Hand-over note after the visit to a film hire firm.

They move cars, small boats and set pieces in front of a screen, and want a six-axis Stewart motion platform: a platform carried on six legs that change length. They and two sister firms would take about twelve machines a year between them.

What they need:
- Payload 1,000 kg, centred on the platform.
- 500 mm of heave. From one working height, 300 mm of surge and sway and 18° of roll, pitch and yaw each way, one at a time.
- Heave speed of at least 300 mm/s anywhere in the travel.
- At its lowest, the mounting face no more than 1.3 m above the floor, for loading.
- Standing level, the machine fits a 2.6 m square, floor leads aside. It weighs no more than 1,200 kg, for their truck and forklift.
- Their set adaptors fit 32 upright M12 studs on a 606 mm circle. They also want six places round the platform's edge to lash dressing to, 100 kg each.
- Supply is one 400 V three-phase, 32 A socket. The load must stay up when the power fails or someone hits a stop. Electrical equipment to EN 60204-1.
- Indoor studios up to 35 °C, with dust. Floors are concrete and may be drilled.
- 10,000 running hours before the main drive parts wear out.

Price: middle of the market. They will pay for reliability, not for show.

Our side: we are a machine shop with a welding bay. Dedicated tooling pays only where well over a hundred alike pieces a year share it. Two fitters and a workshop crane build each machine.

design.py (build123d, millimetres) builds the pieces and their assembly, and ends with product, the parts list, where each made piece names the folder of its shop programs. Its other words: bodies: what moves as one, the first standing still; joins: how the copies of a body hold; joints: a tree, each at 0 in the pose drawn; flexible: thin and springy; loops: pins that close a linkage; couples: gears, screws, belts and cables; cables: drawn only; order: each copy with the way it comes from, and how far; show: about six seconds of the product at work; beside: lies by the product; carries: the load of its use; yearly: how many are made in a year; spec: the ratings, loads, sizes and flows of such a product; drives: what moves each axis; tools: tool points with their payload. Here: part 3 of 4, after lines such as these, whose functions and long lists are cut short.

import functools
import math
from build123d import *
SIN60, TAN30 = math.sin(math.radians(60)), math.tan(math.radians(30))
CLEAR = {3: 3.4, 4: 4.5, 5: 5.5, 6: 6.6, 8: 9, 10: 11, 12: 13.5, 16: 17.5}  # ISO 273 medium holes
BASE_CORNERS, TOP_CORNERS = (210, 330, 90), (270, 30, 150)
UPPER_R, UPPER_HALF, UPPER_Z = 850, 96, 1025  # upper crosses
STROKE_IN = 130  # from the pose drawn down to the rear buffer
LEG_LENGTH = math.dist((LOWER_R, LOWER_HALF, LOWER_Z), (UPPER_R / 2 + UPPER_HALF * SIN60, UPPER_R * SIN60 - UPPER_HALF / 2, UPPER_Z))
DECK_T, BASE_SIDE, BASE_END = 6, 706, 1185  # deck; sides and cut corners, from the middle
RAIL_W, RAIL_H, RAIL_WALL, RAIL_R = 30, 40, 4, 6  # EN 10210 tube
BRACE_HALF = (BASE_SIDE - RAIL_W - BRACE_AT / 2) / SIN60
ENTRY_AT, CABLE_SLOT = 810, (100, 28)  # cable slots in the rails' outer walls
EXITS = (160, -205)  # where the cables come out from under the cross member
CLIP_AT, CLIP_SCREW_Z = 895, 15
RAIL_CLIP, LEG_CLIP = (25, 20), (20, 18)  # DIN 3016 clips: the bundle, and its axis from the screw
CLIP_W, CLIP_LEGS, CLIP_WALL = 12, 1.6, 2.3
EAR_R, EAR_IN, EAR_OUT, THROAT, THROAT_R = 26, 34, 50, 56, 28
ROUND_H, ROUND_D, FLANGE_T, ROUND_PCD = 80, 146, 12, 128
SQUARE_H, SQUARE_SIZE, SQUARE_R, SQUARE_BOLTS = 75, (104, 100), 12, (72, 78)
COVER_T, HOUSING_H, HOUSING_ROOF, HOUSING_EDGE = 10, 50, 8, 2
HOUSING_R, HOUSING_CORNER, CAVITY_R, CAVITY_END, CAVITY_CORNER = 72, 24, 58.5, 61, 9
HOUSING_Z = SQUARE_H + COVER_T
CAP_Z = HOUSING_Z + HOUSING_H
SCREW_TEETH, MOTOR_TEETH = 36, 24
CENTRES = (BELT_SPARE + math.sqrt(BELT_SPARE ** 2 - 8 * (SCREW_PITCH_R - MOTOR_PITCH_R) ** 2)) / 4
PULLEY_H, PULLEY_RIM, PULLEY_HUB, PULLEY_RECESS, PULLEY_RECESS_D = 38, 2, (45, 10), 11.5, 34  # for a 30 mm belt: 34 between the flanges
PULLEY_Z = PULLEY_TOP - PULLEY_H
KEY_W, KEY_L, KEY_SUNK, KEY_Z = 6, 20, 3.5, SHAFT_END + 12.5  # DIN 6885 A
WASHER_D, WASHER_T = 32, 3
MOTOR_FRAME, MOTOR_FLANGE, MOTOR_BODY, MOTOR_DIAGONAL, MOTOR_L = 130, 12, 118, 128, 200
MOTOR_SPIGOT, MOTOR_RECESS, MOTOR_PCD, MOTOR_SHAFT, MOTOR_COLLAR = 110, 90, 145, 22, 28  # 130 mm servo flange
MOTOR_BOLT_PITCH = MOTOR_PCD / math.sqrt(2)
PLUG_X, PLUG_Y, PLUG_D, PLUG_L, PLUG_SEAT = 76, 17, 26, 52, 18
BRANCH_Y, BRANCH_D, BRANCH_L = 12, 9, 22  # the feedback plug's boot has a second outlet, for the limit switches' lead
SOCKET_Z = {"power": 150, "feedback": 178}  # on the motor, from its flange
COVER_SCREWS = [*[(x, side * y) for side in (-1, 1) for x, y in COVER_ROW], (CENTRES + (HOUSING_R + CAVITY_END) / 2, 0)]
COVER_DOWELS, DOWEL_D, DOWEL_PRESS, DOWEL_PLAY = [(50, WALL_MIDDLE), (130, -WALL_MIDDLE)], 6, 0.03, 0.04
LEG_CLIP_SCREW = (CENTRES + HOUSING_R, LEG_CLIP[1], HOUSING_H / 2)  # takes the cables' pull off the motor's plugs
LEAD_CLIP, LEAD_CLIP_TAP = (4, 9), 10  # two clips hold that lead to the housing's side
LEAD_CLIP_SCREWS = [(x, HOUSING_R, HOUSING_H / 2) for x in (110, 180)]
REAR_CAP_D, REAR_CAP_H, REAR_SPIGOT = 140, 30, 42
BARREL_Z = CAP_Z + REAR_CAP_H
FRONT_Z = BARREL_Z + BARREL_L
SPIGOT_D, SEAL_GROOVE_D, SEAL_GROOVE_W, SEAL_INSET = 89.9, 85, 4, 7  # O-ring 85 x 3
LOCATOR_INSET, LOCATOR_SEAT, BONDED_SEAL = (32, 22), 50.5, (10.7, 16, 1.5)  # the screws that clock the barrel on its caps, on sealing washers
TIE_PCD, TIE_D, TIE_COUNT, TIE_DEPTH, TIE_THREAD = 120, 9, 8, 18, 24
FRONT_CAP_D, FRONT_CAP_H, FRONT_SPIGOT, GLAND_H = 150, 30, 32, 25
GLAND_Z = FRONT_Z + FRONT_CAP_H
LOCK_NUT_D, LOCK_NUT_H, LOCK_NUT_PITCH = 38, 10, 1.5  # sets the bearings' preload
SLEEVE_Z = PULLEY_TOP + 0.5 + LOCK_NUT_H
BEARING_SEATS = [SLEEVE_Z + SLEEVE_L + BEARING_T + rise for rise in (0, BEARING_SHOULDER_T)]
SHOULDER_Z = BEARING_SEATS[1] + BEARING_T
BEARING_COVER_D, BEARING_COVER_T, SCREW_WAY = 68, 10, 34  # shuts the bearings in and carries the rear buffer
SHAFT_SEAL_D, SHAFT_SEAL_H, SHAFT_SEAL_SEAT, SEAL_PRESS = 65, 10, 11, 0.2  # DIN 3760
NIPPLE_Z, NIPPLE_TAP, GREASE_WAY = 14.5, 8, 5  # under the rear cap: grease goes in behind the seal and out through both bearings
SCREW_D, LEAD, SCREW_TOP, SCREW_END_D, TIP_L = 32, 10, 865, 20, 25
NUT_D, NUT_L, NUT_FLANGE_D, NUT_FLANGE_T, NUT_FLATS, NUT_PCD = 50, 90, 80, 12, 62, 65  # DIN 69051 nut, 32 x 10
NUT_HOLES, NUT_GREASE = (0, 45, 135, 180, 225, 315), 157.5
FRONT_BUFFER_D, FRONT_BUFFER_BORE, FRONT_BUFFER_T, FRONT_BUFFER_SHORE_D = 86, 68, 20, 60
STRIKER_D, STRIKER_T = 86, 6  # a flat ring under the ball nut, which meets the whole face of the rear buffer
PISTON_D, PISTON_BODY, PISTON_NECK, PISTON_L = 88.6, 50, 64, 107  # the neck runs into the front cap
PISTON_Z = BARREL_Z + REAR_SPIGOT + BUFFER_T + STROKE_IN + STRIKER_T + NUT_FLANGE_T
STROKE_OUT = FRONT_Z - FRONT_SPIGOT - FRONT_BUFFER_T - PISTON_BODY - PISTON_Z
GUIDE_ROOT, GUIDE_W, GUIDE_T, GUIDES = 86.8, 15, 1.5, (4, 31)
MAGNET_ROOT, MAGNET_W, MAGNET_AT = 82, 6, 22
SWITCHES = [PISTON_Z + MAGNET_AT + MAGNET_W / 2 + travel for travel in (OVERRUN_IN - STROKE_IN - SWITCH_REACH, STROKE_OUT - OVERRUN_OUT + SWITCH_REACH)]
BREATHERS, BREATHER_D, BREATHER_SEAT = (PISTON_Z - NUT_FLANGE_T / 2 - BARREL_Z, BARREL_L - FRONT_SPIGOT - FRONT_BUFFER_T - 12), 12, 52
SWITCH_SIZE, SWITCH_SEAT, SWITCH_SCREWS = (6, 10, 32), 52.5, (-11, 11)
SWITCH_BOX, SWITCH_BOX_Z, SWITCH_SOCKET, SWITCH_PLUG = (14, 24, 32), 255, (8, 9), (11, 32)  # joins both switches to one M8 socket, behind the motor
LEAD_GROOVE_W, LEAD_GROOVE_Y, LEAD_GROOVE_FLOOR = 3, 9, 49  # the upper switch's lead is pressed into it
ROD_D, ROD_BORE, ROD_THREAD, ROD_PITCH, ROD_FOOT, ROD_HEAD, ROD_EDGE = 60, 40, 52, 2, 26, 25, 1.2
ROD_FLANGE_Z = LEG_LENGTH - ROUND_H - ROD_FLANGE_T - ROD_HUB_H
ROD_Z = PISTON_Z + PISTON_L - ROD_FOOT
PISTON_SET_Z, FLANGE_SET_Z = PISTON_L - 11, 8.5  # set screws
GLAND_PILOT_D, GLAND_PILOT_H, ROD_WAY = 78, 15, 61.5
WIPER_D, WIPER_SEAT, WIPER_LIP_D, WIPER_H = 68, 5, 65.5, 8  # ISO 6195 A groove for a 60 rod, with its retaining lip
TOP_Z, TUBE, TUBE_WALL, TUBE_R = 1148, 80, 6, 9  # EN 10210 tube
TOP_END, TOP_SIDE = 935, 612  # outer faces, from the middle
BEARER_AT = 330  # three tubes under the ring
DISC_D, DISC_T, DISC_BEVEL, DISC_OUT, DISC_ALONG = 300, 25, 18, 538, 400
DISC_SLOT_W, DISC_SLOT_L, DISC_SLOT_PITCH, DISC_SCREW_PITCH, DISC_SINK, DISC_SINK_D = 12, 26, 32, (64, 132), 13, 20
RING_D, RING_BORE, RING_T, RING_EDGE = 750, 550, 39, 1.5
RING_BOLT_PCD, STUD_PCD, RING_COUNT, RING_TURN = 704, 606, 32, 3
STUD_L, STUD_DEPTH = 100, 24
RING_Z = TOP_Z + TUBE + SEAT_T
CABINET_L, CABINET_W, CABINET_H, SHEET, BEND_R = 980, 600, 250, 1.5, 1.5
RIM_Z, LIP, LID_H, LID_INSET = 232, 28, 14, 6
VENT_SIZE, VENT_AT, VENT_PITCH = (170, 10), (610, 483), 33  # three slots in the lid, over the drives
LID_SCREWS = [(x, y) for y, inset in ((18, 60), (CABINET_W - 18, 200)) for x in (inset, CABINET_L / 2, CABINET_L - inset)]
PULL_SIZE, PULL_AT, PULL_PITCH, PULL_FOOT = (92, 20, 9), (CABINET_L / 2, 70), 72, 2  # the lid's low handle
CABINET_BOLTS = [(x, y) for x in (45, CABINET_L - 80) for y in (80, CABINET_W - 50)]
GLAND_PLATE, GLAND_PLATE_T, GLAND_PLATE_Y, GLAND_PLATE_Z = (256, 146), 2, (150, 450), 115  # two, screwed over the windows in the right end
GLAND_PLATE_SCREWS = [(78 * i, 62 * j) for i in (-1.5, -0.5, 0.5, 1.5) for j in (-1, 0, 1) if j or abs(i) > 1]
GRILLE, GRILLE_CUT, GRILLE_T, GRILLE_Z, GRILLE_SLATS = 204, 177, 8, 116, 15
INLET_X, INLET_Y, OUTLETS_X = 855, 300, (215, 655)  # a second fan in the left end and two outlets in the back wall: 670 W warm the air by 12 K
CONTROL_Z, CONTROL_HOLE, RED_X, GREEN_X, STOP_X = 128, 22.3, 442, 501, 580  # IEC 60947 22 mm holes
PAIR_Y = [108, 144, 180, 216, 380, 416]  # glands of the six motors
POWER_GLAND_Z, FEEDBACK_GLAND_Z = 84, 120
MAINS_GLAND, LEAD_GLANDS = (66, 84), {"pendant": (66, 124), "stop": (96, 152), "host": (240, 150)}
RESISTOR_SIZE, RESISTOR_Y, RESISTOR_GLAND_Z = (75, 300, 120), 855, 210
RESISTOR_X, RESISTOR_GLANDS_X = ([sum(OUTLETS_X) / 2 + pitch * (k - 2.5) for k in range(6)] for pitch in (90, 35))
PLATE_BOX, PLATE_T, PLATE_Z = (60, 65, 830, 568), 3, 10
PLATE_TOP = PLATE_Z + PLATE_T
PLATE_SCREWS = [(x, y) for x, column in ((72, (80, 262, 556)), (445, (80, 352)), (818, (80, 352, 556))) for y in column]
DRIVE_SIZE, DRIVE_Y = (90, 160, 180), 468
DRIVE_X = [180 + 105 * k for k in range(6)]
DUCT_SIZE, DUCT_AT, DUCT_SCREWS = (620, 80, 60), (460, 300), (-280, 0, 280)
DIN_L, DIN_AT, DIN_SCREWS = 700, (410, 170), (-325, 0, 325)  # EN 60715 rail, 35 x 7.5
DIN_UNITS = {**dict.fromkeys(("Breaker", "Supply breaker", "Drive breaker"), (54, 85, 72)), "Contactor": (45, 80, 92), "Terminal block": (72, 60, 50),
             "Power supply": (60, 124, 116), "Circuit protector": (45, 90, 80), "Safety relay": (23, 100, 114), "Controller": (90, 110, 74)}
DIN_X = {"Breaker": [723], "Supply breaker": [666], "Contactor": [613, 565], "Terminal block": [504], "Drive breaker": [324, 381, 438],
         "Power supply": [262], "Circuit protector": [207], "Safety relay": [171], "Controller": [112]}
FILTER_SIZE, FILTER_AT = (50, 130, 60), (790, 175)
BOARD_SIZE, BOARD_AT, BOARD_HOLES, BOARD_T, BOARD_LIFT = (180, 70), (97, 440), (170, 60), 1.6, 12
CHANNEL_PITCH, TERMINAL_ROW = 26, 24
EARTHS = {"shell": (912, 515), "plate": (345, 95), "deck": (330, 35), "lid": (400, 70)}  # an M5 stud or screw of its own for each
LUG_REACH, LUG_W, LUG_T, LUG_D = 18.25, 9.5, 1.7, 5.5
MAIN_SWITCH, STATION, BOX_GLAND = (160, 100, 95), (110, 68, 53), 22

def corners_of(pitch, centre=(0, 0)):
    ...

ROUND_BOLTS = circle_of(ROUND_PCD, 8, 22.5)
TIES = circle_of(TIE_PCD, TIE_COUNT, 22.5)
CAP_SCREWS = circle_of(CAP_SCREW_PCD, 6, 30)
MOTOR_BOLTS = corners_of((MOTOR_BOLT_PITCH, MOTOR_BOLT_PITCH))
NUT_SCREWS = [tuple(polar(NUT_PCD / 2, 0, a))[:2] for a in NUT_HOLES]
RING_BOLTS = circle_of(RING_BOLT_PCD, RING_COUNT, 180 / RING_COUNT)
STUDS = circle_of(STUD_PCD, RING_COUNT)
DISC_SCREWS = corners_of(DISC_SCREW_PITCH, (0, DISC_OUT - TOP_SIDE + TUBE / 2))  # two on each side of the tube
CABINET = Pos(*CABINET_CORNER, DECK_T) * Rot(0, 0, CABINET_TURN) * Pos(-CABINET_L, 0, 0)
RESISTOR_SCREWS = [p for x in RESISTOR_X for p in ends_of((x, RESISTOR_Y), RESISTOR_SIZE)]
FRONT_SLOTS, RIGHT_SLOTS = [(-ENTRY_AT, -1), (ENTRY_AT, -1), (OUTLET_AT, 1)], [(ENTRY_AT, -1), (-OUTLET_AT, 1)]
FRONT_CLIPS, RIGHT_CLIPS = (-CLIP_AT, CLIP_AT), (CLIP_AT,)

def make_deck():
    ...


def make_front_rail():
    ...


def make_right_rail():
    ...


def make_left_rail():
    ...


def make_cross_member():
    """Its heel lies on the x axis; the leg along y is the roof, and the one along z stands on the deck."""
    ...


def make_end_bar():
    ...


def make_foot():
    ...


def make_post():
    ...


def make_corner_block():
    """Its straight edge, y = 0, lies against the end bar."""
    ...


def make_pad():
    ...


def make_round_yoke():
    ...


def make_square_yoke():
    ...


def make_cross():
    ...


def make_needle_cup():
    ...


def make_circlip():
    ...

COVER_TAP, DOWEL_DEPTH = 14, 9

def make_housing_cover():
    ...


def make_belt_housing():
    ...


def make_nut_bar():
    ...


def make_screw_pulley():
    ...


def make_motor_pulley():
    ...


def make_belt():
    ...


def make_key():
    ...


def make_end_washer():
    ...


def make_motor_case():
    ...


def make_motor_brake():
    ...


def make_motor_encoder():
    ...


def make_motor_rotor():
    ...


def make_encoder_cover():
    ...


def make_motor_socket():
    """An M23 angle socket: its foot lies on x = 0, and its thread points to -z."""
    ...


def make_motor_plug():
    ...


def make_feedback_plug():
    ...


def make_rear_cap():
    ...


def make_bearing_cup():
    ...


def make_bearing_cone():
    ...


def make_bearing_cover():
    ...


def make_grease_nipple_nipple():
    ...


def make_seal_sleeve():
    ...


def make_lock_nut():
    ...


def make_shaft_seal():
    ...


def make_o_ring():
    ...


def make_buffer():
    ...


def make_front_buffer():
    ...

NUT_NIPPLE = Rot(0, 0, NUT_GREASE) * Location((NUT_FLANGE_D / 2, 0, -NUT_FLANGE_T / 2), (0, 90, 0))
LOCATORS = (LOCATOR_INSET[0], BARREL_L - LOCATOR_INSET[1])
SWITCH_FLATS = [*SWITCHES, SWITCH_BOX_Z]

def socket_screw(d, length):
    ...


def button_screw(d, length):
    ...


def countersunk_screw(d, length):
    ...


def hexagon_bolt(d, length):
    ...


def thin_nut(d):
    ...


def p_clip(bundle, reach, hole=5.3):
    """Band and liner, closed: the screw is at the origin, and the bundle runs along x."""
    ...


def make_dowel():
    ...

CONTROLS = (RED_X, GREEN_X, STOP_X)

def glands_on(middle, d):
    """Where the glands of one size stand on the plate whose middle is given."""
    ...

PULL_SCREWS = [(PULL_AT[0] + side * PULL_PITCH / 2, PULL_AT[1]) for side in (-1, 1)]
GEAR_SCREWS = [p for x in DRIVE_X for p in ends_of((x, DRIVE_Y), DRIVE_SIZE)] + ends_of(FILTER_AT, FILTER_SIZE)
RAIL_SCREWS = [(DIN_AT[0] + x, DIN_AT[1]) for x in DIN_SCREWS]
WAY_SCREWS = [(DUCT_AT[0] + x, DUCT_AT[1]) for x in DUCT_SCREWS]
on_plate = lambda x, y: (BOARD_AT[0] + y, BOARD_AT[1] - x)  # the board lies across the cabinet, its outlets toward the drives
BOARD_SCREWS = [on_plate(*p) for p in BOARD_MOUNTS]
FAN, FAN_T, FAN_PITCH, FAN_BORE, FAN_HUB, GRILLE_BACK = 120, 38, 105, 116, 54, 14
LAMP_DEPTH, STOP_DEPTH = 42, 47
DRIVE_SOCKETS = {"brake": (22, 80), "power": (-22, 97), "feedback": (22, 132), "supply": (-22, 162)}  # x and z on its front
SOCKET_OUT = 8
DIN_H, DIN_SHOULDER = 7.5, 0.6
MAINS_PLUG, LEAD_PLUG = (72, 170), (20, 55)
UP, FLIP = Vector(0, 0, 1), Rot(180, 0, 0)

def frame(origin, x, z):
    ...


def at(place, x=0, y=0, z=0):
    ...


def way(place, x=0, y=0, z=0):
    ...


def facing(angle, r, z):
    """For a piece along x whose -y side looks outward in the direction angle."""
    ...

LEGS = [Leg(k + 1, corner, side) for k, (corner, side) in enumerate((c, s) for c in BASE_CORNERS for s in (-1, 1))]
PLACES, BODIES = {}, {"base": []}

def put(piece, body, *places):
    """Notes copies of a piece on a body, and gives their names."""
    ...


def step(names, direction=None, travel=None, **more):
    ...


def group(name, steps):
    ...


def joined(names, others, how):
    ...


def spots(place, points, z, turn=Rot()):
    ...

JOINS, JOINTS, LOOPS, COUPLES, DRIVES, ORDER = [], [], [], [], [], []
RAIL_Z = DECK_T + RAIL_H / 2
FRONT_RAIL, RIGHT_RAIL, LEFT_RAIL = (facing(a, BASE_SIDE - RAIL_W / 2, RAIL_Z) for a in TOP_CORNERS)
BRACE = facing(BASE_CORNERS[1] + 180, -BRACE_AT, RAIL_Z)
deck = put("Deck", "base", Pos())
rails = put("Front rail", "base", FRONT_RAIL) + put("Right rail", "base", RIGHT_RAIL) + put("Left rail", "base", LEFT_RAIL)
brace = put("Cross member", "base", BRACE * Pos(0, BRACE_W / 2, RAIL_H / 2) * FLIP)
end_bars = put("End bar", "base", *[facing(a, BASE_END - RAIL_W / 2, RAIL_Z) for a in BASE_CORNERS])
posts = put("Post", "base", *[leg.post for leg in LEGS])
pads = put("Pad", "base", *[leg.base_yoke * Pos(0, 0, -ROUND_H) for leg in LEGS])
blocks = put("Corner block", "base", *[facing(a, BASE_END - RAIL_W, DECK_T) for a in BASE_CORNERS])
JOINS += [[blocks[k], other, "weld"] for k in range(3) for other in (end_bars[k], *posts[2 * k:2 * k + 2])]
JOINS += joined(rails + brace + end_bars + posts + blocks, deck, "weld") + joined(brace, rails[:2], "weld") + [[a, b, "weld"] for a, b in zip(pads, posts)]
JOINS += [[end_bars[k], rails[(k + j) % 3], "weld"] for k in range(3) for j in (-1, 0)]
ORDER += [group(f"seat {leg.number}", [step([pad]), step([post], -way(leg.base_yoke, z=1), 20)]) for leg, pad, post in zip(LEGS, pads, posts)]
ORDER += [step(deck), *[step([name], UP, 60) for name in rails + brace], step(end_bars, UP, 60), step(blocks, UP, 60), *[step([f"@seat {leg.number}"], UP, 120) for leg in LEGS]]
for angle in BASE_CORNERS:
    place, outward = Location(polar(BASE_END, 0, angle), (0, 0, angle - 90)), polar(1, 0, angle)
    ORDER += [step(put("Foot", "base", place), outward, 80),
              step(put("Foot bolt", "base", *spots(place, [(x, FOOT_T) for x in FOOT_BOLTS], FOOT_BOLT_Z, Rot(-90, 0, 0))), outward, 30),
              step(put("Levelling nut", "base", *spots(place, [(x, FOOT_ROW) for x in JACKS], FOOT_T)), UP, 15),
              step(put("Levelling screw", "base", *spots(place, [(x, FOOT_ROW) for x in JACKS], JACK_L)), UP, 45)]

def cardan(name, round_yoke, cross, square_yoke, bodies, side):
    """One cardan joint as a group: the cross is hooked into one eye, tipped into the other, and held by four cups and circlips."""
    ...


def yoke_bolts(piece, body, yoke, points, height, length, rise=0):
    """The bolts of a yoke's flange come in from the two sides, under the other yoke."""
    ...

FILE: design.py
def build_leg(leg):
    """Every screw and nut of a leg is set with thread-locking compound."""
    n, axis, cylinder, rod, screw, motor, rotor = leg.number, leg.axis, leg.cylinder, leg.rod, leg.screw, leg.motor, leg.rotor
    fixed, ram, spindle, shaft = (f"{body} {n}" for body in ("cylinder", "rod", "screw", "rotor"))
    up, down = (lambda names, travel: step(names, axis, travel)), (lambda names, travel: step(names, -axis, travel))
    z = lambda place, height: place * Pos(0, 0, height)

    def locators(height):
        seats = [z(cylinder, BARREL_Z + height) * Rot(turn, 0, 0) * Pos(0, 0, LOCATOR_SEAT) for turn in (90, -90)]
        return [step(put(piece, fixed, z(seat, rise)), way(seat, z=1), 25) for seat in seats for piece, rise in (("Bonded seal", 0), ("Barrel screw", BONDED_SEAL[2]))]

    def shaft_end(place, body, pulley_name, shaft_d):
        pulley = put(pulley_name, body, z(place, PULLEY_Z))
        key = put("Key", body, place * Pos(shaft_d / 2 - KEY_SUNK, 0, KEY_Z))
        face = z(place, PULLEY_Z + PULLEY_RECESS) * FLIP
        return pulley, step(key, path=[way(place, x=8), way(place, z=-60)]), [down(pulley, 55), down(put("End washer", body, face), 15), down(put("End screw", body, z(face, WASHER_T)), 30)]

    # The ram: ball screw, nut, piston and rod. The rod flange is locked where the nut's nipple faces the grease port.
    outward, nut = way(cylinder, x=1), z(cylinder, PISTON_Z) * Rot(0, 0, 180 - NUT_GREASE)
    ball_screw, ball_nut = put("Ball screw", spindle, z(screw, SHOULDER_Z)), put("Ball nut", ram, nut)
    screw_pulley, screw_key, screw_end = shaft_end(screw, spindle, "Screw pulley", SCREW_END_D)
    tip = SCREW_TOP + TIP_L + 0.2
    steps = [group(f"ram {n}", [
        step(ball_screw + ball_nut), step(put("Nut nipple", ram, nut * NUT_NIPPLE), -outward, 15), up(put("Piston", ram, nut), 520),
        down(put("Striker", ram, z(nut, -NUT_FLANGE_T) * FLIP), 300), down(put("Nut screw", ram, *spots(nut, NUT_SCREWS, -NUT_FLANGE_T - STRIKER_T, FLIP)), 45),
        step(put("Guide strip", ram, *[z(nut, height) for height in GUIDES]) + put("Magnet strip", ram, z(nut, MAGNET_AT)), in_place="wound"),  # each is wrapped once round its groove
        up(put("Tip bush", spindle, z(screw, SCREW_TOP)), 35), up(put("End washer", spindle, z(screw, tip)), 10), up(put("End screw", spindle, z(screw, tip + WASHER_T)), 25),
        up(put("Push rod", ram, z(rod, ROD_Z)), 450),
        step(put("Set screw", ram, z(nut, PISTON_SET_Z) * Rot(0, 90, 0) * Pos(0, 0, PISTON_NECK / 2)), way(nut, x=1), 25)])]

    # The two caps and the gland, with what is pressed into them
    rear_cap, front_cap, gland = put("Rear cap", fixed, z(cylinder, CAP_Z)), put("Front cap", fixed, z(cylinder, FRONT_Z)), put("Gland", fixed, z(cylinder, GLAND_Z))
    races = [z(screw, BEARING_SEATS[0]) * FLIP, z(screw, BEARING_SEATS[1])]
    cups, cones = put("Bearing cup", fixed, *races), put("Bearing cone", spindle, *races)
    bearing_cover = put("Bearing cover", fixed, z(cylinder, BARREL_Z + REAR_SPIGOT - BEARING_COVER_T))
    buffer, front_buffer = put("Buffer", fixed, z(cylinder, BARREL_Z + REAR_SPIGOT)), put("Front buffer", fixed, z(cylinder, FRONT_Z - FRONT_SPIGOT - FRONT_BUFFER_T))
    o_rings = put("O-ring", fixed, z(cylinder, BARREL_Z + SEAL_INSET), z(cylinder, FRONT_Z - SEAL_INSET))
    bush, wiper = put("Rod bush", fixed, z(cylinder, GLAND_Z - GLAND_PILOT_H)), put("Wiper", fixed, z(cylinder, GLAND_Z + GLAND_H - WIPER_H))
    seal = put("Shaft seal", fixed, z(cylinder, CAP_Z + SHAFT_SEAL_SEAT - SHAFT_SEAL_H))
    steps += [group(f"front cap {n}", [step(front_cap), down(o_rings[1:], 40), down(front_buffer, 20)]), group(f"gland {n}", [step(gland), down(bush, 40), up(wiper, 15)])]

    # The cylinder, its belt drive and its motor
    housing, cover = put("Belt housing", fixed, z(cylinder, HOUSING_Z)), put("Housing cover", fixed, z(cylinder, SQUARE_H))
    dowels = put("Dowel", fixed, *spots(cylinder, COVER_DOWELS, HOUSING_Z + DOWEL_DEPTH - 16))
    case, motor_rotor = put("Motor", fixed, z(motor, CAP_Z)), put("Motor rotor", shaft, z(rotor, CAP_Z))
    sockets = [motor * Pos(MOTOR_BODY / 2, side * PLUG_Y, CAP_Z + SOCKET_Z[kind]) for kind, side in (("power", -1), ("feedback", 1))]
    motor_parts = case + motor_rotor + put("Motor brake", fixed, z(motor, CAP_Z)) + put("Motor encoder", fixed, z(motor, CAP_Z)) + put("Encoder cover", fixed, z(motor, CAP_Z + MOTOR_L)) + put("Motor socket", fixed, *sockets)
    motor_pulley, motor_key, motor_end = shaft_end(rotor, shaft, "Motor pulley", MOTOR_SHAFT)
    belt = put("Belt", fixed, z(cylinder, PULLEY_Z + PULLEY_H / 2))
    *switches, switch_box = (cylinder * Pos(SWITCH_SEAT, 0, height) for height in SWITCH_FLATS)
    clip, lead_clips = z(cylinder, HOUSING_Z) * frame(LEG_CLIP_SCREW, (0, 0, 1), (1, 0, 0)), [z(cylinder, HOUSING_Z) * frame(p, (-1, 0, 0), (0, 1, 0)) for p in LEAD_CLIP_SCREWS]
    steps += [group(f"barrel {n}", [
        step(put("Barrel", fixed, z(cylinder, BARREL_Z))), step(put("Limit switch", fixed, *switches) + put("Switch box", fixed, switch_box), outward, 15),
        step(put("Breather", fixed, *[cylinder * Location((-BREATHER_SEAT, 0, BARREL_Z + height), (0, -90, 0)) for height in BREATHERS]), -outward, 15),
        step(put("Switch screw", fixed, *[place * Pos(SWITCH_SIZE[0], 0, height) * Rot(0, 90, 0) for place in (*switches, switch_box) for height in SWITCH_SCREWS]), outward, 25),
        down(put("Switch plug", fixed, switch_box * Pos(SWITCH_BOX[0] / 2, 0, -SWITCH_BOX[2] / 2 - 2)), 12)])]
    steps += cardan(f"lower cardan {n}", leg.base_yoke, leg.lower_cross, leg.leg_yoke, ("base", f"lower cross {n}", fixed), leg.side)
    steps += cardan(f"upper cardan {n}", leg.rod_yoke, leg.upper_cross, leg.top_yoke, (ram, f"upper cross {n}", "platform"), leg.side)
    steps += [group(f"leg {n}", [
        step(rear_cap), step(put("Grease nipple", fixed, cylinder * Location((-REAR_CAP_D / 2, 0, CAP_Z + NIPPLE_Z), (0, -90, 0))), -outward, 15),
        up([cups[1], cones[1]], 45), up(bearing_cover, 20), up(o_rings[:1], 50), up(buffer, 20), up([f"@ram {n}"], 150), down([cups[0], cones[0]], 80), down(seal, 55),
        down(put("Seal sleeve", spindle, z(screw, SLEEVE_Z)), 60), down(put("Lock nut", spindle, z(screw, SLEEVE_Z - LOCK_NUT_H)), 45), screw_key,
        up([f"@barrel {n}"], 970), *locators(LOCATORS[0]), up(put("Tie rod", fixed, *spots(cylinder, TIES, BARREL_Z - TIE_DEPTH)), 40),
        up([f"@front cap {n}"], 310), *locators(LOCATORS[1]), up([f"@gland {n}"], 245), up(put("Tie nut", fixed, *spots(cylinder, TIES, GLAND_Z + GLAND_H)), 25),
        up(put("Rod flange", ram, z(rod, ROD_FLANGE_Z)), 35),
        step(put("Flange set screw", ram, z(rod, ROD_FLANGE_Z + FLANGE_SET_Z) * Rot(0, 90, 0) * Pos(0, 0, ROD_THREAD / 2 + 10)), way(rod, x=1), 20),
        down(housing, 60), down(put("Cap screw", fixed, *spots(cylinder, CAP_SCREWS, CAP_Z - HOUSING_ROOF, FLIP)), 70), down(dowels, 20),
        up(motor_parts, 50), motor_key, down(put("Nut bar", fixed, *spots(motor, [(0, side * MOTOR_BOLT_PITCH / 2) for side in (-1, 1)], CAP_Z - HOUSING_ROOF, FLIP)), 45),
        up(put("Motor screw", fixed, *spots(motor, MOTOR_BOLTS, CAP_Z + MOTOR_FLANGE)), 45),
        *motor_end, step(belt, in_place="threaded"), *screw_end,  # the belt is hooked over the flanged pulley, the plain one slides into it, and the motor is drawn back to tension it
        down(cover, 20), down(put("Cover screw", fixed, *spots(cylinder, COVER_SCREWS, SQUARE_H, FLIP)), 30),
        *[down(put(piece, fixed, place * Pos(PLUG_X - MOTOR_BODY / 2, 0, -PLUG_SEAT)), 15) for piece, place in zip(("Motor plug", "Feedback plug"), sockets)],
        step(put("Leg clip", fixed, clip), outward, 20), step(put("Leg clip screw", fixed, z(clip, CLIP_LEGS)), outward, 30),
        step(put("Lead clip", fixed, *lead_clips), way(cylinder, y=1), 15), step(put("Switch screw", fixed, *[z(place, CLIP_LEGS) for place in lead_clips]), way(cylinder, y=1), 20),
        down([f"@lower cardan {n}"], 20), *yoke_bolts("Cover bolt", fixed, leg.leg_yoke, corners_of(SQUARE_BOLTS), SQUARE_H, 22),
        up([f"@upper cardan {n}"], 20), *yoke_bolts("Flange bolt", ram, leg.rod_yoke, ROUND_BOLTS, ROUND_H, 25)])]
    pad = way(leg.base_yoke, z=1)
    ORDER.extend([*steps, step([f"@leg {n}"], pad, 30), *yoke_bolts("Flange bolt", "base", leg.base_yoke, ROUND_BOLTS, ROUND_H, 25, 50)])
    JOINS.extend(joined(bush + wiper, gland, "press") + joined(seal + bearing_cover, rear_cap, "press") + joined(dowels, housing, "press")
                 + joined(buffer, bearing_cover, "glue") + joined(front_buffer, front_cap, "glue"))

    hinge = lambda name, parent, child, place, span=None: {"name": f"{name} {n}", "type": "hinge", "on": parent, "moves": child, "at": place.position, "axis": way(place, x=1), **({"range": [-span, span]} if span else {})}
    along = Rot(0, -90, 0)
    JOINTS.extend([
        hinge("lower cardan a", "base", f"lower cross {n}", leg.base_yoke, CARDAN_SWING), hinge("lower cardan b", f"lower cross {n}", fixed, leg.leg_yoke, CARDAN_SWING),
        {"name": f"leg {n}", "type": "turn-slide", "on": fixed, "moves": ram, "at": at(cylinder, z=GLAND_Z), "axis": axis, "range": {"slide": [-STROKE_IN, STROKE_OUT], "turn": [-TWIST, TWIST]}},
        hinge("upper cardan a", ram, f"upper cross {n}", leg.rod_yoke, CARDAN_SWING),
        hinge("screw", fixed, spindle, z(cylinder, sum(BEARING_SEATS) / 2) * along), hinge("motor", fixed, shaft, z(motor, CAP_Z + 20) * along)])
    if n == 1:
        JOINTS.append(hinge("upper cardan b", f"upper cross {n}", "platform", leg.top_yoke, CARDAN_SWING))
    else:
        LOOPS.extend({"between": [f"upper cross {n}", "platform"], "at": at(leg.top_yoke, x=side * (EAR_IN + 2)), "axis": way(leg.top_yoke, x=1)} for side in (-1, 1))  # a hinge like leg 1's, given as a pin at each cup
    # The nut also twists with the rod, 0.03 mm of length a degree, which the controller takes out
    COUPLES.extend([{"follows": f"screw {n}", "drive": f"leg {n}.slide", "ratio": -360 / LEAD, "between": ball_screw + ball_nut, "unit": True},
                    {"follows": f"motor {n}", "drive": f"screw {n}", "ratio": SCREW_TEETH / MOTOR_TEETH, "between": motor_pulley + screw_pulley, "belt": belt[0]}])
    DRIVES.append({"joint": f"leg {n}.slide", "by": case + motor_rotor, "rated": MOTOR_TORQUE * THRUST // 100 * 100, "peak": MOTOR_PEAK * THRUST // 100 * 100, "speed": int(LEG_SPEED), "brake": True})


CARDAN_SWING, TWIST = 30, 45  # working ranges: a cardan has no stop but its other yoke, and the rod turns freely in its bush
MOTOR_TORQUE, MOTOR_PEAK, MOTOR_RPM = 9.55, 23.9, 3000
THRUST = 0.85 * math.tau * 1000 / LEAD * SCREW_TEETH / MOTOR_TEETH  # newtons at the rod for each N m at the motor
LEG_SPEED = MOTOR_RPM / 60 * LEAD * MOTOR_TEETH / SCREW_TEETH

def cabinet_steps():
    here = lambda *place: CABINET * Location(*place)
    along, back = way(CABINET, x=1), way(CABINET, y=1)
    front_wall, back_wall = (lambda x, z: here((x, 0, z), (90, 0, 0))), (lambda x, z: here((x, CABINET_W, z), (90, 180, 0)))

    def earth_stud(place, sheet, owner):
        """The step that presses a stud in from a sheet's far face, and those that put its lug and nut on."""
        pin, out = put("Earth stud", "base", place), way(place, z=1)
        JOINS.extend(joined(pin, owner, "press"))
        return step(pin, -out, 15), [step(put("Earth lug", "base", place * Pos(0, 0, sheet)), out, 15), step(put("Earth nut", "base", place * Pos(0, 0, sheet + LUG_T)), out, 15)]

    def deck_screws(*places):
        return [step(put("Washer", "base", *places), UP, 15), step(put("Cabinet screw", "base", *[place * Pos(0, 0, 1) for place in places]), UP, 15)]
    shell = put("Cabinet shell", "base", CABINET)
    panels = put("Plain end", "base", CABINET) + put("Window end", "base", here((CABINET_L, CABINET_W, 0), (0, 0, 180)))
    floor_posts, lid_posts = put("Plate standoff", "base", *spots(CABINET, PLATE_SCREWS, 0)), put("Lid standoff", "base", *spots(CABINET, LID_SCREWS, RIM_Z - SHEET))
    JOINS.extend(joined(panels, shell, "weld") + joined(floor_posts + lid_posts, shell, "press"))  # TIG
    shell_stud, shell_earth = earth_stud(here((*EARTHS["shell"], 0), (0, 0, 90)), SHEET, shell)
    steps = [group("enclosure", [step(shell), step(panels[:1], -along, 40), step(panels[1:], along, 40), step(floor_posts, -UP, 15), step(lid_posts, -UP, 22), shell_stud]),
             step(["@enclosure"], UP, 60), *deck_screws(*spots(CABINET, CABINET_BOLTS, SHEET)), *shell_earth,
             step(put("Earth lug", "base", here((*EARTHS["deck"], 0))), UP, 15), *deck_screws(here((*EARTHS["deck"], LUG_T)))]

    for wall, owner in ((front_wall(INLET_X, GRILLE_Z), shell), (CABINET * frame((0, INLET_Y, GRILLE_Z), (0, -1, 0), (-1, 0, 0)), panels[:1])):
        grille, fan, out = put("Filter grille", "base", wall), wall * Pos(0, 0, -GRILLE_BACK - FAN_T), way(wall, z=1)
        JOINS.extend(joined(grille, owner, "snap"))
        steps += [step(grille, out, 20), step(put("Fan frame", "base", fan) + put("Fan rotor", "base", fan), -out, 20),
                  step(put("Fan screw", "base", *spots(fan, corners_of((FAN_PITCH, FAN_PITCH)), 0, FLIP)), -out, 50)]
    outlets = put("Filter grille", "base", *[back_wall(x, GRILLE_Z) for x in OUTLETS_X])
    JOINS.extend(joined(outlets, shell, "snap"))
    steps += [step(outlets, back, 20), step(put("Cable gland", "base", *[back_wall(x, RESISTOR_GLAND_Z) for x in RESISTOR_GLANDS_X]), back, 20),
              step(put("Gland nut", "base", *[back_wall(x, RESISTOR_GLAND_Z) * Pos(0, 0, -SHEET) * FLIP for x in RESISTOR_GLANDS_X]), -back, 15),
              step(put("Braking resistor", "base", *spots(CABINET, [(x, RESISTOR_Y) for x in RESISTOR_X], 0)), UP, 50), step(put("Gear screw", "base", *spots(CABINET, RESISTOR_SCREWS, 3)), UP, 15)]
    steps += [step(put("Stop collar", "base", front_wall(STOP_X, CONTROL_Z)), -back, 10),
              step(put("Red lamp", "base", front_wall(RED_X, CONTROL_Z)) + put("Green lamp", "base", front_wall(GREEN_X, CONTROL_Z)) + put("Stop button", "base", front_wall(STOP_X, CONTROL_Z) * Pos(0, 0, 3)), -back, 55),
              step(put("Panel nut", "base", *[front_wall(x, CONTROL_Z) * Pos(0, 0, -SHEET) * FLIP for x in CONTROLS]), back, 50)]
    end_wall = CABINET * frame((CABINET_L, 0, 0), (0, 1, 0), (1, 0, 0))
    for piece, middle in zip(("Front gland plate", "Rear gland plate"), GLAND_PLATE_Y):
        place = end_wall * Pos(middle, GLAND_PLATE_Z)
        fitted = [step(put(piece, "base", place))]
        for d, gland, nut in ((16, "Cable gland", "Gland nut"), (20, "Motor gland", "Motor gland nut"), (25, "Mains gland", "Mains gland nut")):
            if points := glands_on(middle, d):
                fitted += [step(put(gland, "base", *spots(place, points, GLAND_PLATE_T)), along, 20), step(put(nut, "base", *spots(place, points, 0, FLIP)), -along, 15)]
        steps += [group(piece.lower(), fitted), step([f"@{piece.lower()}"], along, 20), step(put("Tapping screw", "base", *spots(place, GLAND_PLATE_SCREWS, GLAND_PLATE_T)), along, 15)]

    plate, rail = put("Gear plate", "base", here((0, 0, PLATE_Z))), put("DIN rail", "base", here((*DIN_AT, PLATE_TOP)))
    board_posts = put("Board standoff", "base", *spots(CABINET, BOARD_SCREWS, PLATE_Z))
    modules = [name for kind, row in DIN_X.items() for name in put(kind, "base", *spots(CABINET, [(x, DIN_AT[1]) for x in row], PLATE_TOP + DIN_H))]
    JOINS.extend(joined(board_posts, plate, "press") + joined(modules, rail, "snap"))
    plate_stud, plate_earth = earth_stud(here((*EARTHS["plate"], PLATE_Z)), PLATE_T, plate)
    steps += [group("gear", [
        step(plate), step(board_posts, -UP, 20), plate_stud, *plate_earth, step(rail + put("Cable duct", "base", here((*DUCT_AT, PLATE_TOP))), UP, 20),
        step(put("Servo drive", "base", *spots(CABINET, [(x, DRIVE_Y) for x in DRIVE_X], PLATE_TOP)) + put("Mains filter", "base", here((*FILTER_AT, PLATE_TOP))), UP, 20),
        step(put("Gear screw", "base", *spots(CABINET, GEAR_SCREWS, PLATE_TOP + 3), *spots(CABINET, RAIL_SCREWS, PLATE_TOP + 1), *spots(CABINET, WAY_SCREWS, PLATE_TOP + 2)), UP, 15),
        step(modules, UP, 20), step(put("Brake board", "base", here((*BOARD_AT, BOARD_Z), (0, 0, -90))), UP, 20), step(put("Board screw", "base", *spots(CABINET, BOARD_SCREWS, BOARD_Z + BOARD_T)), UP, 12)]),
        step(["@gear"], UP, 260), step(put("Plate screw", "base", *spots(CABINET, PLATE_SCREWS, PLATE_TOP)), UP, 15)]
    gasket = put("Lid gasket", "base", here((CABINET_L / 2, CABINET_W / 2, RIM_Z)))
    lid, mat = put("Lid", "base", here((CABINET_L / 2, CABINET_W / 2, CABINET_H)) * FLIP), put("Vent mat", "base", here((*VENT_AT, CABINET_H - SHEET)) * FLIP)
    lid_stud, lid_earth = earth_stud(here((*EARTHS["lid"], CABINET_H), (0, 180, 0)), SHEET, lid)
    JOINS.extend(joined(gasket, shell, "glue") + joined(mat, lid, "glue"))
    pull = [step(put("Lid pull", "base", here((*PULL_AT, CABINET_H))), UP, 15), step(put("Tapping screw", "base", *spots(CABINET, PULL_SCREWS, CABINET_H + PULL_FOOT)), UP, 15)]
    return steps + [step(gasket, UP, 25), group("lid", [step(lid), lid_stud, *lid_earth, step(mat, -UP, 20), *pull]), step(["@lid"], UP, 25),
                    step(put("Lid screw", "base", *spots(CABINET, LID_SCREWS, CABINET_H)), UP, 15)]


BOARD_Z = PLATE_Z + BOARD_LIFT
ORDER += cabinet_steps()
for tube, place, clips, slots in ((rails[:1], FRONT_RAIL, FRONT_CLIPS, FRONT_SLOTS), (rails[1:2], RIGHT_RAIL, RIGHT_CLIPS, RIGHT_SLOTS)):
    for x, wall in slots:
        edging = put("Slot edging", "base", place * Location((x, wall * RAIL_W / 2, 0), (-90 * wall, 0, 0)))
        JOINS += joined(edging, tube, "glue")
        ORDER.append(step(edging, way(place, y=wall), 10))
    seats, outward = [place * Location((x, -RAIL_W / 2, CLIP_SCREW_Z - RAIL_Z), (90, 0, 0)) for x in clips], way(place, y=-1)
    ORDER += [step(put("Rail clip", "base", *seats), outward, 15), step(put("Rail clip screw", "base", *[seat * Pos(0, 0, CLIP_LEGS) for seat in seats]), outward, 35)]
for leg in LEGS:
    build_leg(leg)

# ---- Top frame weldment (MAG), its ring and its six pairs of clamp discs
MIDDLE_Z = TOP_Z + TUBE / 2
sides = put("Side tube", "platform", *[facing(a, TOP_SIDE - TUBE / 2, MIDDLE_Z) for a in BASE_CORNERS])
ends = put("Corner tube", "platform", *[facing(a, TOP_END - TUBE / 2, MIDDLE_Z) for a in TOP_CORNERS])
ties = put("Corner tube", "platform", *[facing(a + 180, 1.5 * TUBE - TOP_END, MIDDLE_Z) for a in TOP_CORNERS])
bearers = put("Ring bearer", "platform", *[facing(a + 180, -BEARER_AT, MIDDLE_Z) for a in TOP_CORNERS])
brackets = put("Upper bracket", "platform", *[facing(a, UPPER_R, TOP_Z) for a in TOP_CORNERS])
RING = Rot(0, 0, RING_TURN)
seat = put("Ring seat", "platform", RING * Pos(0, 0, TOP_Z + TUBE))
JOINS += [[tube[k], sides[(k + j) % 3], "weld"] for tube in (ends, ties, bearers) for k in range(3) for j in (0, 1)]
JOINS += [[brackets[k], tube[k], "weld"] for tube in (ends, ties) for k in range(3)] + joined(seat, bearers, "weld")
DISCS = [facing(a, DISC_OUT, TOP_Z) * Pos(side * DISC_ALONG, 0, 0) for a in BASE_CORNERS for side in (-1, 1)]
ORDER += [group("top frame", [step(seat), *[step([name], -UP, 90) for name in bearers + sides + ties + ends], step(brackets, -UP, 20)]), step(["@top frame"], UP, 150)]
for leg in LEGS:
    ORDER += yoke_bolts("Flange bolt", "platform", leg.top_yoke, corners_of(SQUARE_BOLTS), SQUARE_H, 25)
ORDER += [step(put("Ring flange", "platform", RING * Pos(0, 0, RING_Z)), UP, 50), step(put("Ring bolt", "platform", *spots(RING, RING_BOLTS, RING_Z + RING_T)), UP, 70),
          step(put("Stud", "platform", *spots(RING, STUDS, RING_Z + RING_T + STUD_L - STUD_DEPTH)), UP, 35), step(put("Stud nut", "platform", *spots(RING, STUDS, RING_Z + RING_T)), UP, 85),
          step(put("Upper disc", "platform", *[place * Pos(0, 0, TUBE) for place in DISCS]), UP, 40), step(put("Lower disc", "platform", *[place * Rot(0, 180, 0) for place in DISCS]), -UP, 20),
          step(put("Disc screw", "platform", *[spot for place in DISCS for spot in spots(place, DISC_SCREWS, TUBE + DISC_T - DISC_SINK)]), UP, 140)]


def strokes(surge=0, sway=0, heave=0, roll=0, pitch=0, yaw=0):
    """The six slides that put the platform in this pose."""
    centre = Pos(0, 0, UPPER_Z)
    pose = Pos(surge, sway, heave) * centre * Rot(roll, pitch, yaw) * centre.inverse()
    return {f"leg {leg.number}.slide": round((at(pose, *leg.head) - leg.foot).length - LEG_LENGTH, 1) for leg in LEGS}


def timed(*poses):
    """Each move takes the time that its longest stroke needs at two thirds of the legs' top speed."""
    return [{"move": pose, "seconds": math.ceil(15 * max(abs(pose[key] - last[key]) for key in pose) / LEG_SPEED) / 10} for last, pose in zip((strokes(), *poses), poses)]


def copies(name, piece):
    return [Part(piece.wrapped.Moved(place.wrapped)) for place in PLACES[name]]


# ---------------------------------------------------------------- cables
CABLES = []
POWER_D, FEEDBACK_D, ORANGE = 11.6, 8, "#f07a32 plastic"  # screened servo cables: 4 x 1.5 mm2 with a brake pair, and five pairs


def run(body, place, corners, d, most=None):
    """Points and directions along straight runs between the corners, with bends as wide as they allow."""
    points = [at(place, *corner) for corner in corners]
    ways = [(b - a).normalized() for a, b in zip(points, points[1:])]
    halves = [0, *(math.tan(math.radians(a.get_angle(b)) / 2) for a, b in zip(ways, ways[1:])), 0]
    room = [0.98 * (b - a).length / max(p + q, 1e-6) for a, b, p, q in zip(points, points[1:], halves, halves[1:])]
    through = [(points[0], ways[0])]
    for k in range(1, len(points) - 1):
        radius, turn = min(most or 3.6 * d, room[k - 1], room[k]), math.atan(halves[k])
        middle = points[k] + (ways[k] - ways[k - 1]).normalized() * radius * (1 / math.cos(turn) - 1)
        through += [(points[k] - ways[k - 1] * radius * halves[k], ways[k - 1]), *[(middle, (ways[k - 1] + ways[k]).normalized())] * (turn > 0.5), (points[k] + ways[k] * radius * halves[k], ways[k])]
    through.append((points[-1], ways[-1]))
    spaced = [p for p, q in zip(through, through[1:]) if (p[0] - q[0]).length > d / 2 or p is through[0]] + through[-1:]
    return [[body, point, direction] for point, direction in spaced]


def cable(d, finish, *runs):
    CABLES.append({"d": d, "finish": finish, "through": [point for part in runs for point in part]})


def wire(d, finish, *corners):
    cable(d, finish, run("base", CABINET, corners, d))


def motor_cables(leg, lane):
    """From the motor's plugs in a loop round the cardan, along a rail, under the cross member and through a gland, to its drive.

    Each is drawn in by its bare end, in one straight pull between two edged slots, and turns the corner where a hand reaches it.
    """
    left, right, back = (leg.corner == corner for corner in BASE_CORNERS)
    direct, rail, hand, end = (leg.side == 1) == left, RIGHT_RAIL if back else FRONT_RAIL, -1 if left else 1, -1 if back else 1
    on_rail = lambda x, y, z: tuple(at(rail, hand * x, y, z - RAIL_Z))
    on_brace = lambda x, y, z: tuple(at(BRACE, end * x, y, z - RAIL_Z))
    in_cabinet = lambda *point: tuple(at(CABINET, *point))
    stack = -0.5 if direct else 0.5  # the four cables of a corner lie two by two
    level, low = RAIL_Z + stack * POWER_D, DECK_T + (1 + stack) * POWER_D
    for kind, d, side, gland_z in (("power", POWER_D, -1, POWER_GLAND_Z), ("feedback", FEEDBACK_D, 1, FEEDBACK_GLAND_Z)):
        plug_end, across = CAP_Z + SOCKET_Z[kind] - PLUG_SEAT - PLUG_L, side * (POWER_D + FEEDBACK_D - d) / 2
        held = (-RAIL_W / 2 - CLIP_WALL - RAIL_CLIP[0] / 2 + across + 1, CLIP_SCREW_Z + RAIL_CLIP[1] + stack * d)
        clipped = (HOUSING_R + CLIP_WALL + LEG_CLIP[0] / 2, across)
        apart, reach = side * 6, 1115 if left else 1160
        droop = [(reach + apart, 215, 200), (reach + 20 + apart, 175, 40 + apart), (1090, -35 - apart, 40 + apart)] if back else [(reach + apart, 105, 190 + apart), (1090, -35 - apart, 95 + apart)]
        loop = [(1075 + apart, -22, 205 + apart), (985, -42, 85 + apart)] if direct else [*droop, (980, -40, 52 + apart)]
        start = tuple(at(leg.motor, *clipped, HOUSING_Z - 10))
        hanging = run("base", Pos(), [start, *[on_rail(*p) for p in loop], on_rail(CLIP_AT + 35, *held), on_rail(CLIP_AT, *held)], d, 110)
        turn, track = (-22 + across, 9 + across) if right else (-43 - across, -12 - across)  # across the cross member: at the rail, and under its roof
        meet, out = BRACE_HALF + (RAIL_W / 2 - across) / SIN60 - turn * TAN30, end * EXITS[back] - track
        y, (socket_x, socket_z) = PAIR_Y[lane], DRIVE_SOCKETS[kind]
        x, z, duct_y, duct_z = DRIVE_X[lane] + socket_x, PLATE_TOP + socket_z, DUCT_AT[1] + 12.2 * (lane - 2.5), PLATE_TOP + (9 if kind == "power" else 20)
        turn_x = 905 + 7 * lane if lane < 4 else 975 - 12 * lane
        duct = [(720, duct_y, duct_z), (x, duct_y, duct_z)] if x < 650 else [(x + 50, duct_y, z)] if kind == "power" else [(x + 36, duct_y, z)]
        laid = run("base", Pos(), [
            on_rail(CLIP_AT, *held), on_rail(CLIP_AT - 10, *held), on_rail(ENTRY_AT + 48, held[0], level), on_rail(ENTRY_AT - 15, across, level),
            on_brace(meet, turn, level), on_brace(BRACE_HALF - 60, turn, level), on_brace(BRACE_HALF - 140, track, low), on_brace(out, track, low), on_brace(out + (-25 if back else 0), track - 62, low),
            *[in_cabinet(*p) for p in ((CABINET_L + 55, y, gland_z), (turn_x, y, gland_z), (turn_x - 50, duct_y, gland_z), (810, duct_y, gland_z), *duct, (x, duct_y, z), (x, DRIVE_FRONT, z))]], d, 3.1 * d)
        cable(d, ORANGE, run(f"cylinder {leg.number}", leg.motor, [(PLUG_X, side * PLUG_Y, plug_end), (PLUG_X, side * PLUG_Y, plug_end - 20), (*clipped, CAP_Z), (*clipped, HOUSING_Z + 5)], d, 80), hanging[2:-1], laid)


def switch_leads(leg):
    """Each limit switch is wired into the box; the box's plug ends a branch of the feedback cable."""
    lead = lambda d, *corners: cable(d, "black plastic", run(f"cylinder {leg.number}", leg.cylinder, corners, d))
    x, sunk, box_top = SWITCH_SEAT + SWITCH_SIZE[0] / 2, (LEAD_GROOVE_FLOOR + LEAD_GROOVE_W / 2, LEAD_GROOVE_Y), SWITCH_BOX_Z + SWITCH_BOX[2] / 2
    lower, upper = (height - SWITCH_SIZE[2] / 2 for height in SWITCHES)
    lead(LEAD_GROOVE_W, (x, 0, lower), (x, 0, box_top))
    lead(LEAD_GROOVE_W, (x, 0, upper), (x, 0, upper - 8), (x, LEAD_GROOVE_Y, upper - 26), (*sunk, upper - 48), (*sunk, box_top + 35), (x, LEAD_GROOVE_Y, box_top + 12), (x, LEAD_GROOVE_Y, box_top))
    x, tail = SWITCH_SEAT + SWITCH_BOX[0] / 2, SWITCH_BOX_Z - SWITCH_BOX[2] / 2 - 2 - SWITCH_PLUG[1]
    y, z = HOUSING_R + CLIP_WALL + LEAD_CLIP[0] / 2, HOUSING_Z + HOUSING_H / 2 + LEAD_CLIP[1]
    branch, boot = (CENTRES + PLUG_X, PLUG_Y + BRANCH_Y), CAP_Z + SOCKET_Z["feedback"] - PLUG_SEAT - PLUG_L
    lead(LEAD_CLIP[0], (x, 0, tail), (x, 0, tail - 18), (76, 30, BARREL_Z + 8), (78, y, BARREL_Z), (78, y, z), (200, y, z), (branch[0], 62, BARREL_Z), (*branch, boot - 28), (*branch, boot))


DRIVE_FRONT, DRIVE_TOP = DRIVE_Y - DRIVE_SIZE[1] / 2 - SOCKET_OUT, PLATE_TOP + DRIVE_SIZE[2]
for lane, leg in enumerate(LEGS):
    motor_cables(leg, lane)
    switch_leads(leg)


def terminal(name, side, x=0, which=0):
    """A terminal on a rail module's front (-1) or back (1) shoulder."""
    _, length, height = DIN_UNITS[name]
    return DIN_X[name][which] + x, DIN_AT[1] + side * (length / 2 - 9), PLATE_TOP + DIN_H + DIN_SHOULDER * height


def arch(d, finish, a, b, z):
    """A wire that rises from one terminal and comes down on another."""
    wire(d, finish, a, (a[0], a[1], z), (b[0], b[1], z), b)


def to_wall(d, finish, a, z, x, y, height):
    """From a terminal to the back of something in the front wall."""
    wire(d, finish, a, (a[0], a[1], z), (x, y + 40, z), (x, y + 40, height), (x, y, height))


BLACK, BLUE, VIOLET, EARTH = "black plastic", "dark blue plastic", "#6a3fa0 plastic", "#9bbf1e plastic"
FILTER_TOP, BOARD_TOP = PLATE_TOP + FILTER_SIZE[2], BOARD_Z + BOARD_T + 12  # the top of the board's sockets
BRAKE_TERMINALS = [(CHANNEL_PITCH * (k - 2.5), TERMINAL_ROW) for k in range(6)]
BOARD_SUPPLY = (55, -TERMINAL_ROW - 2)
on_board = lambda point: (*on_plate(*point), BOARD_TOP)

# Mains and earth
MAINS_IN = terminal("Breaker", -1)
arch(11, BLACK, terminal("Breaker", 1), (FILTER_AT[0], FILTER_AT[1] + 55, FILTER_TOP), 135)
arch(11, BLACK, (FILTER_AT[0], FILTER_AT[1] - 5, FILTER_TOP), terminal("Contactor", -1, 8), 150)
arch(11, BLACK, terminal("Contactor", 1, 12), terminal("Contactor", -1, -10, 1), 160)
arch(11, BLACK, terminal("Contactor", 1, 0, 1), terminal("Terminal block", -1, 12), 180)
for k in range(3):
    arch(11, BLACK, terminal("Terminal block", 1, 12 * (1 - k) - 12), terminal("Drive breaker", -1, 0, k), 155 - 15 * k)
arch(11, BLACK, terminal("Breaker", 1, -18), terminal("Supply breaker", -1), 125)
arch(6, BLACK, terminal("Supply breaker", 1), terminal("Power supply", 1, 18), 228)
x, y = EARTHS["shell"]
wire(5, EARTH, MAINS_IN, (*MAINS_IN[:2], 110), (x - 60, y - 300, 190), (x, y + 60, 190), (x, y + 60, SHEET + LUG_D / 2), (x, y + LUG_REACH, SHEET + LUG_D / 2))
for name, aside, z in (("plate", -21, PLATE_TOP + LUG_D / 2), ("deck", -12, LUG_D / 2)):
    (x, y), start = EARTHS[name], terminal("Terminal block", -1, aside)
    wire(5, EARTH, start, (*start[:2], 85), (x + 62, y, 85), (x + 62, y, z), (x + LUG_REACH, y, z))
(x, y), start, z = EARTHS["lid"], terminal("Terminal block", -1, -30), CABINET_H - SHEET - LUG_D / 2
wire(5, EARTH, start, (*start[:2], 110), (start[0], y + 20, 110), (x - 170, y + 20, 130), (x - 170, y, z), (x - LUG_REACH, y, z))  # long enough to lift the lid off

# To each drive: its supply, its brake's 24 V and its resistor
for k, x in enumerate(DRIVE_X):
    start, (socket_x, socket_z), (brake_x, brake_z) = terminal("Drive breaker", 1, 24 * (k % 2) - 12, k // 2), DRIVE_SOCKETS["supply"], DRIVE_SOCKETS["brake"]
    wire(9, BLACK, start, (*start[:2], PLATE_TOP + socket_z), (x + socket_x, DRIVE_FRONT - 45, PLATE_TOP + socket_z), (x + socket_x, DRIVE_FRONT, PLATE_TOP + socket_z))
    start, y, z = on_board(BRAKE_TERMINALS[5 - k]), DRIVE_FRONT - 16 - 4 * k, PLATE_TOP + brake_z
    wire(4, BLUE, start, (*start[:2], z + 4.5 * k), (start[0], y - 22, z + 4.5 * k), (start[0] + 40, y, z), (x + brake_x, y, z), (x + brake_x, DRIVE_FRONT, z))
    gland, box, y = RESISTOR_GLANDS_X[k], (RESISTOR_X[k], RESISTOR_Y - RESISTOR_SIZE[1] / 2, RESISTOR_SIZE[2] / 2), CABINET_W + 52
    wire(8, BLACK, (x, DRIVE_Y + 30, DRIVE_TOP), (x, DRIVE_Y + 30, DRIVE_TOP + 30), (gland, CABINET_W - 38, RESISTOR_GLAND_Z), (gland, y, RESISTOR_GLAND_Z), (box[0], y + 20, box[2]), box)

# 24 V and signals
CHAINS = {"bus": (DRIVE_Y - 60, VIOLET), "stop": (DRIVE_Y - 35, BLUE), "logic": (DRIVE_Y - 10, BLUE)}  # field bus; quick stop, safe torque off and ready contacts; 24 V
for (y, finish), source in zip(CHAINS.values(), (terminal("Controller", 1, -25), terminal("Safety relay", 1, -7), terminal("Circuit protector", 1, -15))):
    arch(6, finish, source, (DRIVE_X[0] - 20, y, DRIVE_TOP), DRIVE_TOP + 26)
    for a, b in zip(DRIVE_X, DRIVE_X[1:]):
        arch(6, finish, (a + 20, y, DRIVE_TOP), (b - 20, y, DRIVE_TOP), DRIVE_TOP + 26)
arch(8, BLUE, terminal("Power supply", -1, 10), terminal("Circuit protector", -1, 10), 150)
arch(4, BLUE, terminal("Circuit protector", -1, -5), terminal("Controller", -1, 35), 155)
arch(4, BLUE, terminal("Circuit protector", 1, -5), terminal("Safety relay", -1, 7), 148)
arch(6, BLUE, terminal("Circuit protector", 1, 12), terminal("Contactor", 1, -17, 1), 195)
arch(6, BLUE, terminal("Contactor", -1, 17, 1), terminal("Contactor", 1, -5), 135)
arch(6, BLUE, terminal("Contactor", -1, -17), on_board(BOARD_SUPPLY), 205)
arch(5, BLUE, terminal("Safety relay", -1), terminal("Contactor", -1, 5, 1), 168)
arch(5, BLUE, terminal("Safety relay", 1, 7), terminal("Contactor", 1, -17), 186)
arch(4, BLUE, terminal("Safety relay", 1), terminal("Controller", 1, 32), 148)
to_wall(4, BLUE, terminal("Safety relay", -1, 3), 175, STOP_X, STOP_DEPTH - 3, CONTROL_Z)
to_wall(4, BLUE, terminal("Controller", -1, -5), 165, RED_X, LAMP_DEPTH, CONTROL_Z)
to_wall(4, BLUE, terminal("Controller", -1, 10), 172, GREEN_X, LAMP_DEPTH, CONTROL_Z)
for finish, aside in (("red plastic", -3), (BLACK, 3)):
    x, z, start = GRILLE_BACK + FAN_T, GRILLE_Z + 15, terminal("Controller", 1, aside - 36)
    to_wall(2, finish, terminal("Controller", -1, aside - 20), 222 - aside, INLET_X + aside, x, z)
    wire(2, finish, start, (*start[:2], z), (start[0], INLET_Y + aside, z), (x, INLET_Y + aside, z))


def floor_lead(d, finish, gland, inside, outside, height):
    """A lead from its terminal through a gland, over the front rail and along the floor; gives its end, and its heading there."""
    y, z = gland
    end, before = Vector(*outside[-1], height), Vector(*outside[-2][:2], height)
    heading = (end - before).normalized()
    corners = [*[at(CABINET, *p) for p in (*inside, (CABINET_L + 26, y, z), (CABINET_L + 34 + 4 * d, y, z))], *[Vector(p) for p in outside[:-1]], end - heading * 60, end]
    cable(d, finish, run("base", Pos(), [tuple(p) for p in corners], d, 5 * d + 40))
    return end, heading


def signal_lead(d, finish, name, start, level, outside, height=LEAD_PLUG[0] / 2):
    gland = LEAD_GLANDS[name]
    return floor_lead(d, finish, gland, [start, (*start[:2], level), (CABINET_L - 175, gland[0], level), (CABINET_L - 60, *gland)], outside, height)


def plug_on(end, heading):
    return frame(end, UP, heading)


def box_on(size, end, heading):
    return frame(end + heading * (size[0] / 2 + BOX_GLAND) - UP * BOX_GLAND, heading, UP)


# The floor leads are 10 m long, so that the main switch and the stop station hang at hand height on the guard fence; drawn short
ISOLATOR = box_on(MAIN_SWITCH, *floor_lead(16, "grey plastic", MAINS_GLAND, [MAINS_IN, (*MAINS_IN[:2], 178), (820, 90, 178), (CABINET_L - 45, *MAINS_GLAND)],
                                           [(305, -720, 75), (225, -1000, 9), (150, -1250, 9), (110, -1560, 9), (330, -1560)], BOX_GLAND))
REMOTE = box_on(STATION, *signal_lead(5, "red plastic", "stop", terminal("Safety relay", -1, -7), 208, [(185, -500, 60), (20, -725, 52), (-80, -900, 3), (-150, -1025, 3), (-230, -1220, 3), (-310, -1440)], BOX_GLAND))
tail = MAIN_SWITCH[0] / 2 + BOX_GLAND
corners = [(tail, 0, BOX_GLAND), (tail + 30, 0, BOX_GLAND), (tail + 100, 0, MAINS_PLUG[0] / 2), (tail + 130, 0, MAINS_PLUG[0] / 2)]
cable(16, "grey plastic", run("base", ISOLATOR, corners, 16))
PLUGS = (put("Main switch", "base", ISOLATOR) + put("Mains plug", "base", plug_on(at(ISOLATOR, *corners[-1]), way(ISOLATOR, x=1)))
         + put("Stop station", "base", REMOTE) + put("Station button", "base", REMOTE * Pos(STATION[0] / 4, 0, STATION[2]))
         + put("Lead plug", "base", plug_on(*signal_lead(8, "grey plastic", "pendant", terminal("Controller", 1, 10), 198, [(235, -560, 75), (130, -730, 56), (10, -900, 5), (-220, -1035, 5), (-400, -1150)])),
               plug_on(*signal_lead(5, "yellow plastic", "host", terminal("Controller", 1, 25), 215, [(235, -470, 110), (165, -620, 62), (-60, -725, 53), (-190, -900, 3), (-255, -1020, 3), (-470, -1100)]))))
ORDER.append(step(PLUGS, UP, 50))


if __name__ == "__main__":
    assembly = Compound(children=[
        *copies("Deck", make_deck()),  # Deck
        *copies("Front rail", make_front_rail()),  # Front rail
        *copies("Right rail", make_right_rail()),  # Right rail
        *copies("Left rail", make_left_rail()),  # Left rail
        *copies("Cross member", make_cross_member()),  # Cross member
        *copies("End bar", make_end_bar()),  # End bar
        *copies("Post", make_post()),  # Post
        *copies("Corner block", make_corner_block()),  # Corner block
        *copies("Pad", make_pad()),  # Pad
        *copies("Foot", make_foot()),  # Foot
        *copies("Foot bolt", hexagon_bolt(10, 20)),  # Foot bolt
        *copies("Levelling screw", hexagon_bolt(16, 35)),  # Levelling screw
        *copies("Levelling nut", thin_nut(16)),  # Levelling nut
        *copies("Round yoke", make_round_yoke()),  # Round yoke
        *copies("Square yoke", make_square_yoke()),  # Square yoke
        *copies("Cross", make_cross()),  # Cross
        *copies("Needle cup", make_needle_cup()),  # Needle cup
        *copies("Circlip", make_circlip()),  # Circlip
        *copies("Flange bolt", hexagon_bolt(10, 25)),  # Flange bolt
        *copies("Cover bolt", hexagon_bolt(10, 22)),  # Cover bolt
        *copies("Housing cover", make_housing_cover()),  # Housing cover
        *copies("Belt housing", make_belt_housing()),  # Belt housing
        *copies("Cover screw", socket_screw(6, 22)),  # Cover screw
        *copies("Cap screw", countersunk_screw(8, 25)),  # Cap screw
        *copies("Dowel", make_dowel()),  # Dowel
        *copies("Motor", make_motor_case()),  # Motor
        *copies("Motor rotor", make_motor_rotor()),  # Motor rotor
        *copies("Motor brake", make_motor_brake()),  # Motor brake
        *copies("Motor encoder", make_motor_encoder()),  # Motor encoder
        *copies("Encoder cover", make_encoder_cover()),  # Encoder cover
        *copies("Motor socket", make_motor_socket()),  # Motor socket
        *copies("Motor plug", make_motor_plug()),  # Motor plug
        *copies("Feedback plug", make_feedback_plug()),  # Feedback plug
        *copies("Motor screw", socket_screw(8, 30)),  # Motor screw
        *copies("Nut bar", make_nut_bar()),  # Nut bar
        *copies("Leg clip", p_clip(*LEG_CLIP)),  # Leg clip
        *copies("Leg clip screw", button_screw(5, 10)),  # Leg clip screw
        *copies("Lead clip", p_clip(*LEAD_CLIP, CLEAR[3])),  # Lead clip
        *copies("Screw pulley", make_screw_pulley()),  # Screw pulley
        *copies("Motor pulley", make_motor_pulley()),  # Motor pulley
        *copies("Belt", make_belt()),  # Belt
        *copies("Key", make_key()),  # Key
        *copies("End washer", make_end_washer()),  # End washer
        *copies("End screw", button_screw(8, 16)),  # End screw
        *copies("Rear cap", make_rear_cap()),  # Rear cap
        *copies("Bearing cup", make_bearing_cup()),  # Bearing cup
        *copies("Bearing cone", make_bearing_cone()),  # Bearing cone
        *copies("Bearing cover", make_bearing_cover()),  # Bearing cover
        *copies("Grease nipple", make_grease_nipple_nipple()),  # Grease nipple
        *copies("Seal sleeve", make_seal_sleeve()),  # Seal sleeve
        *copies("Lock nut", make_lock_nut()),  # Lock nut
        *copies("Shaft seal", make_shaft_seal()),  # Shaft seal
        *copies("O-ring", make_o_ring()),  # O-ring
        *copies("Buffer", make_buffer()),  # Buffer
        *copies("Front buffer", make_front_buffer()),  # Front buffer
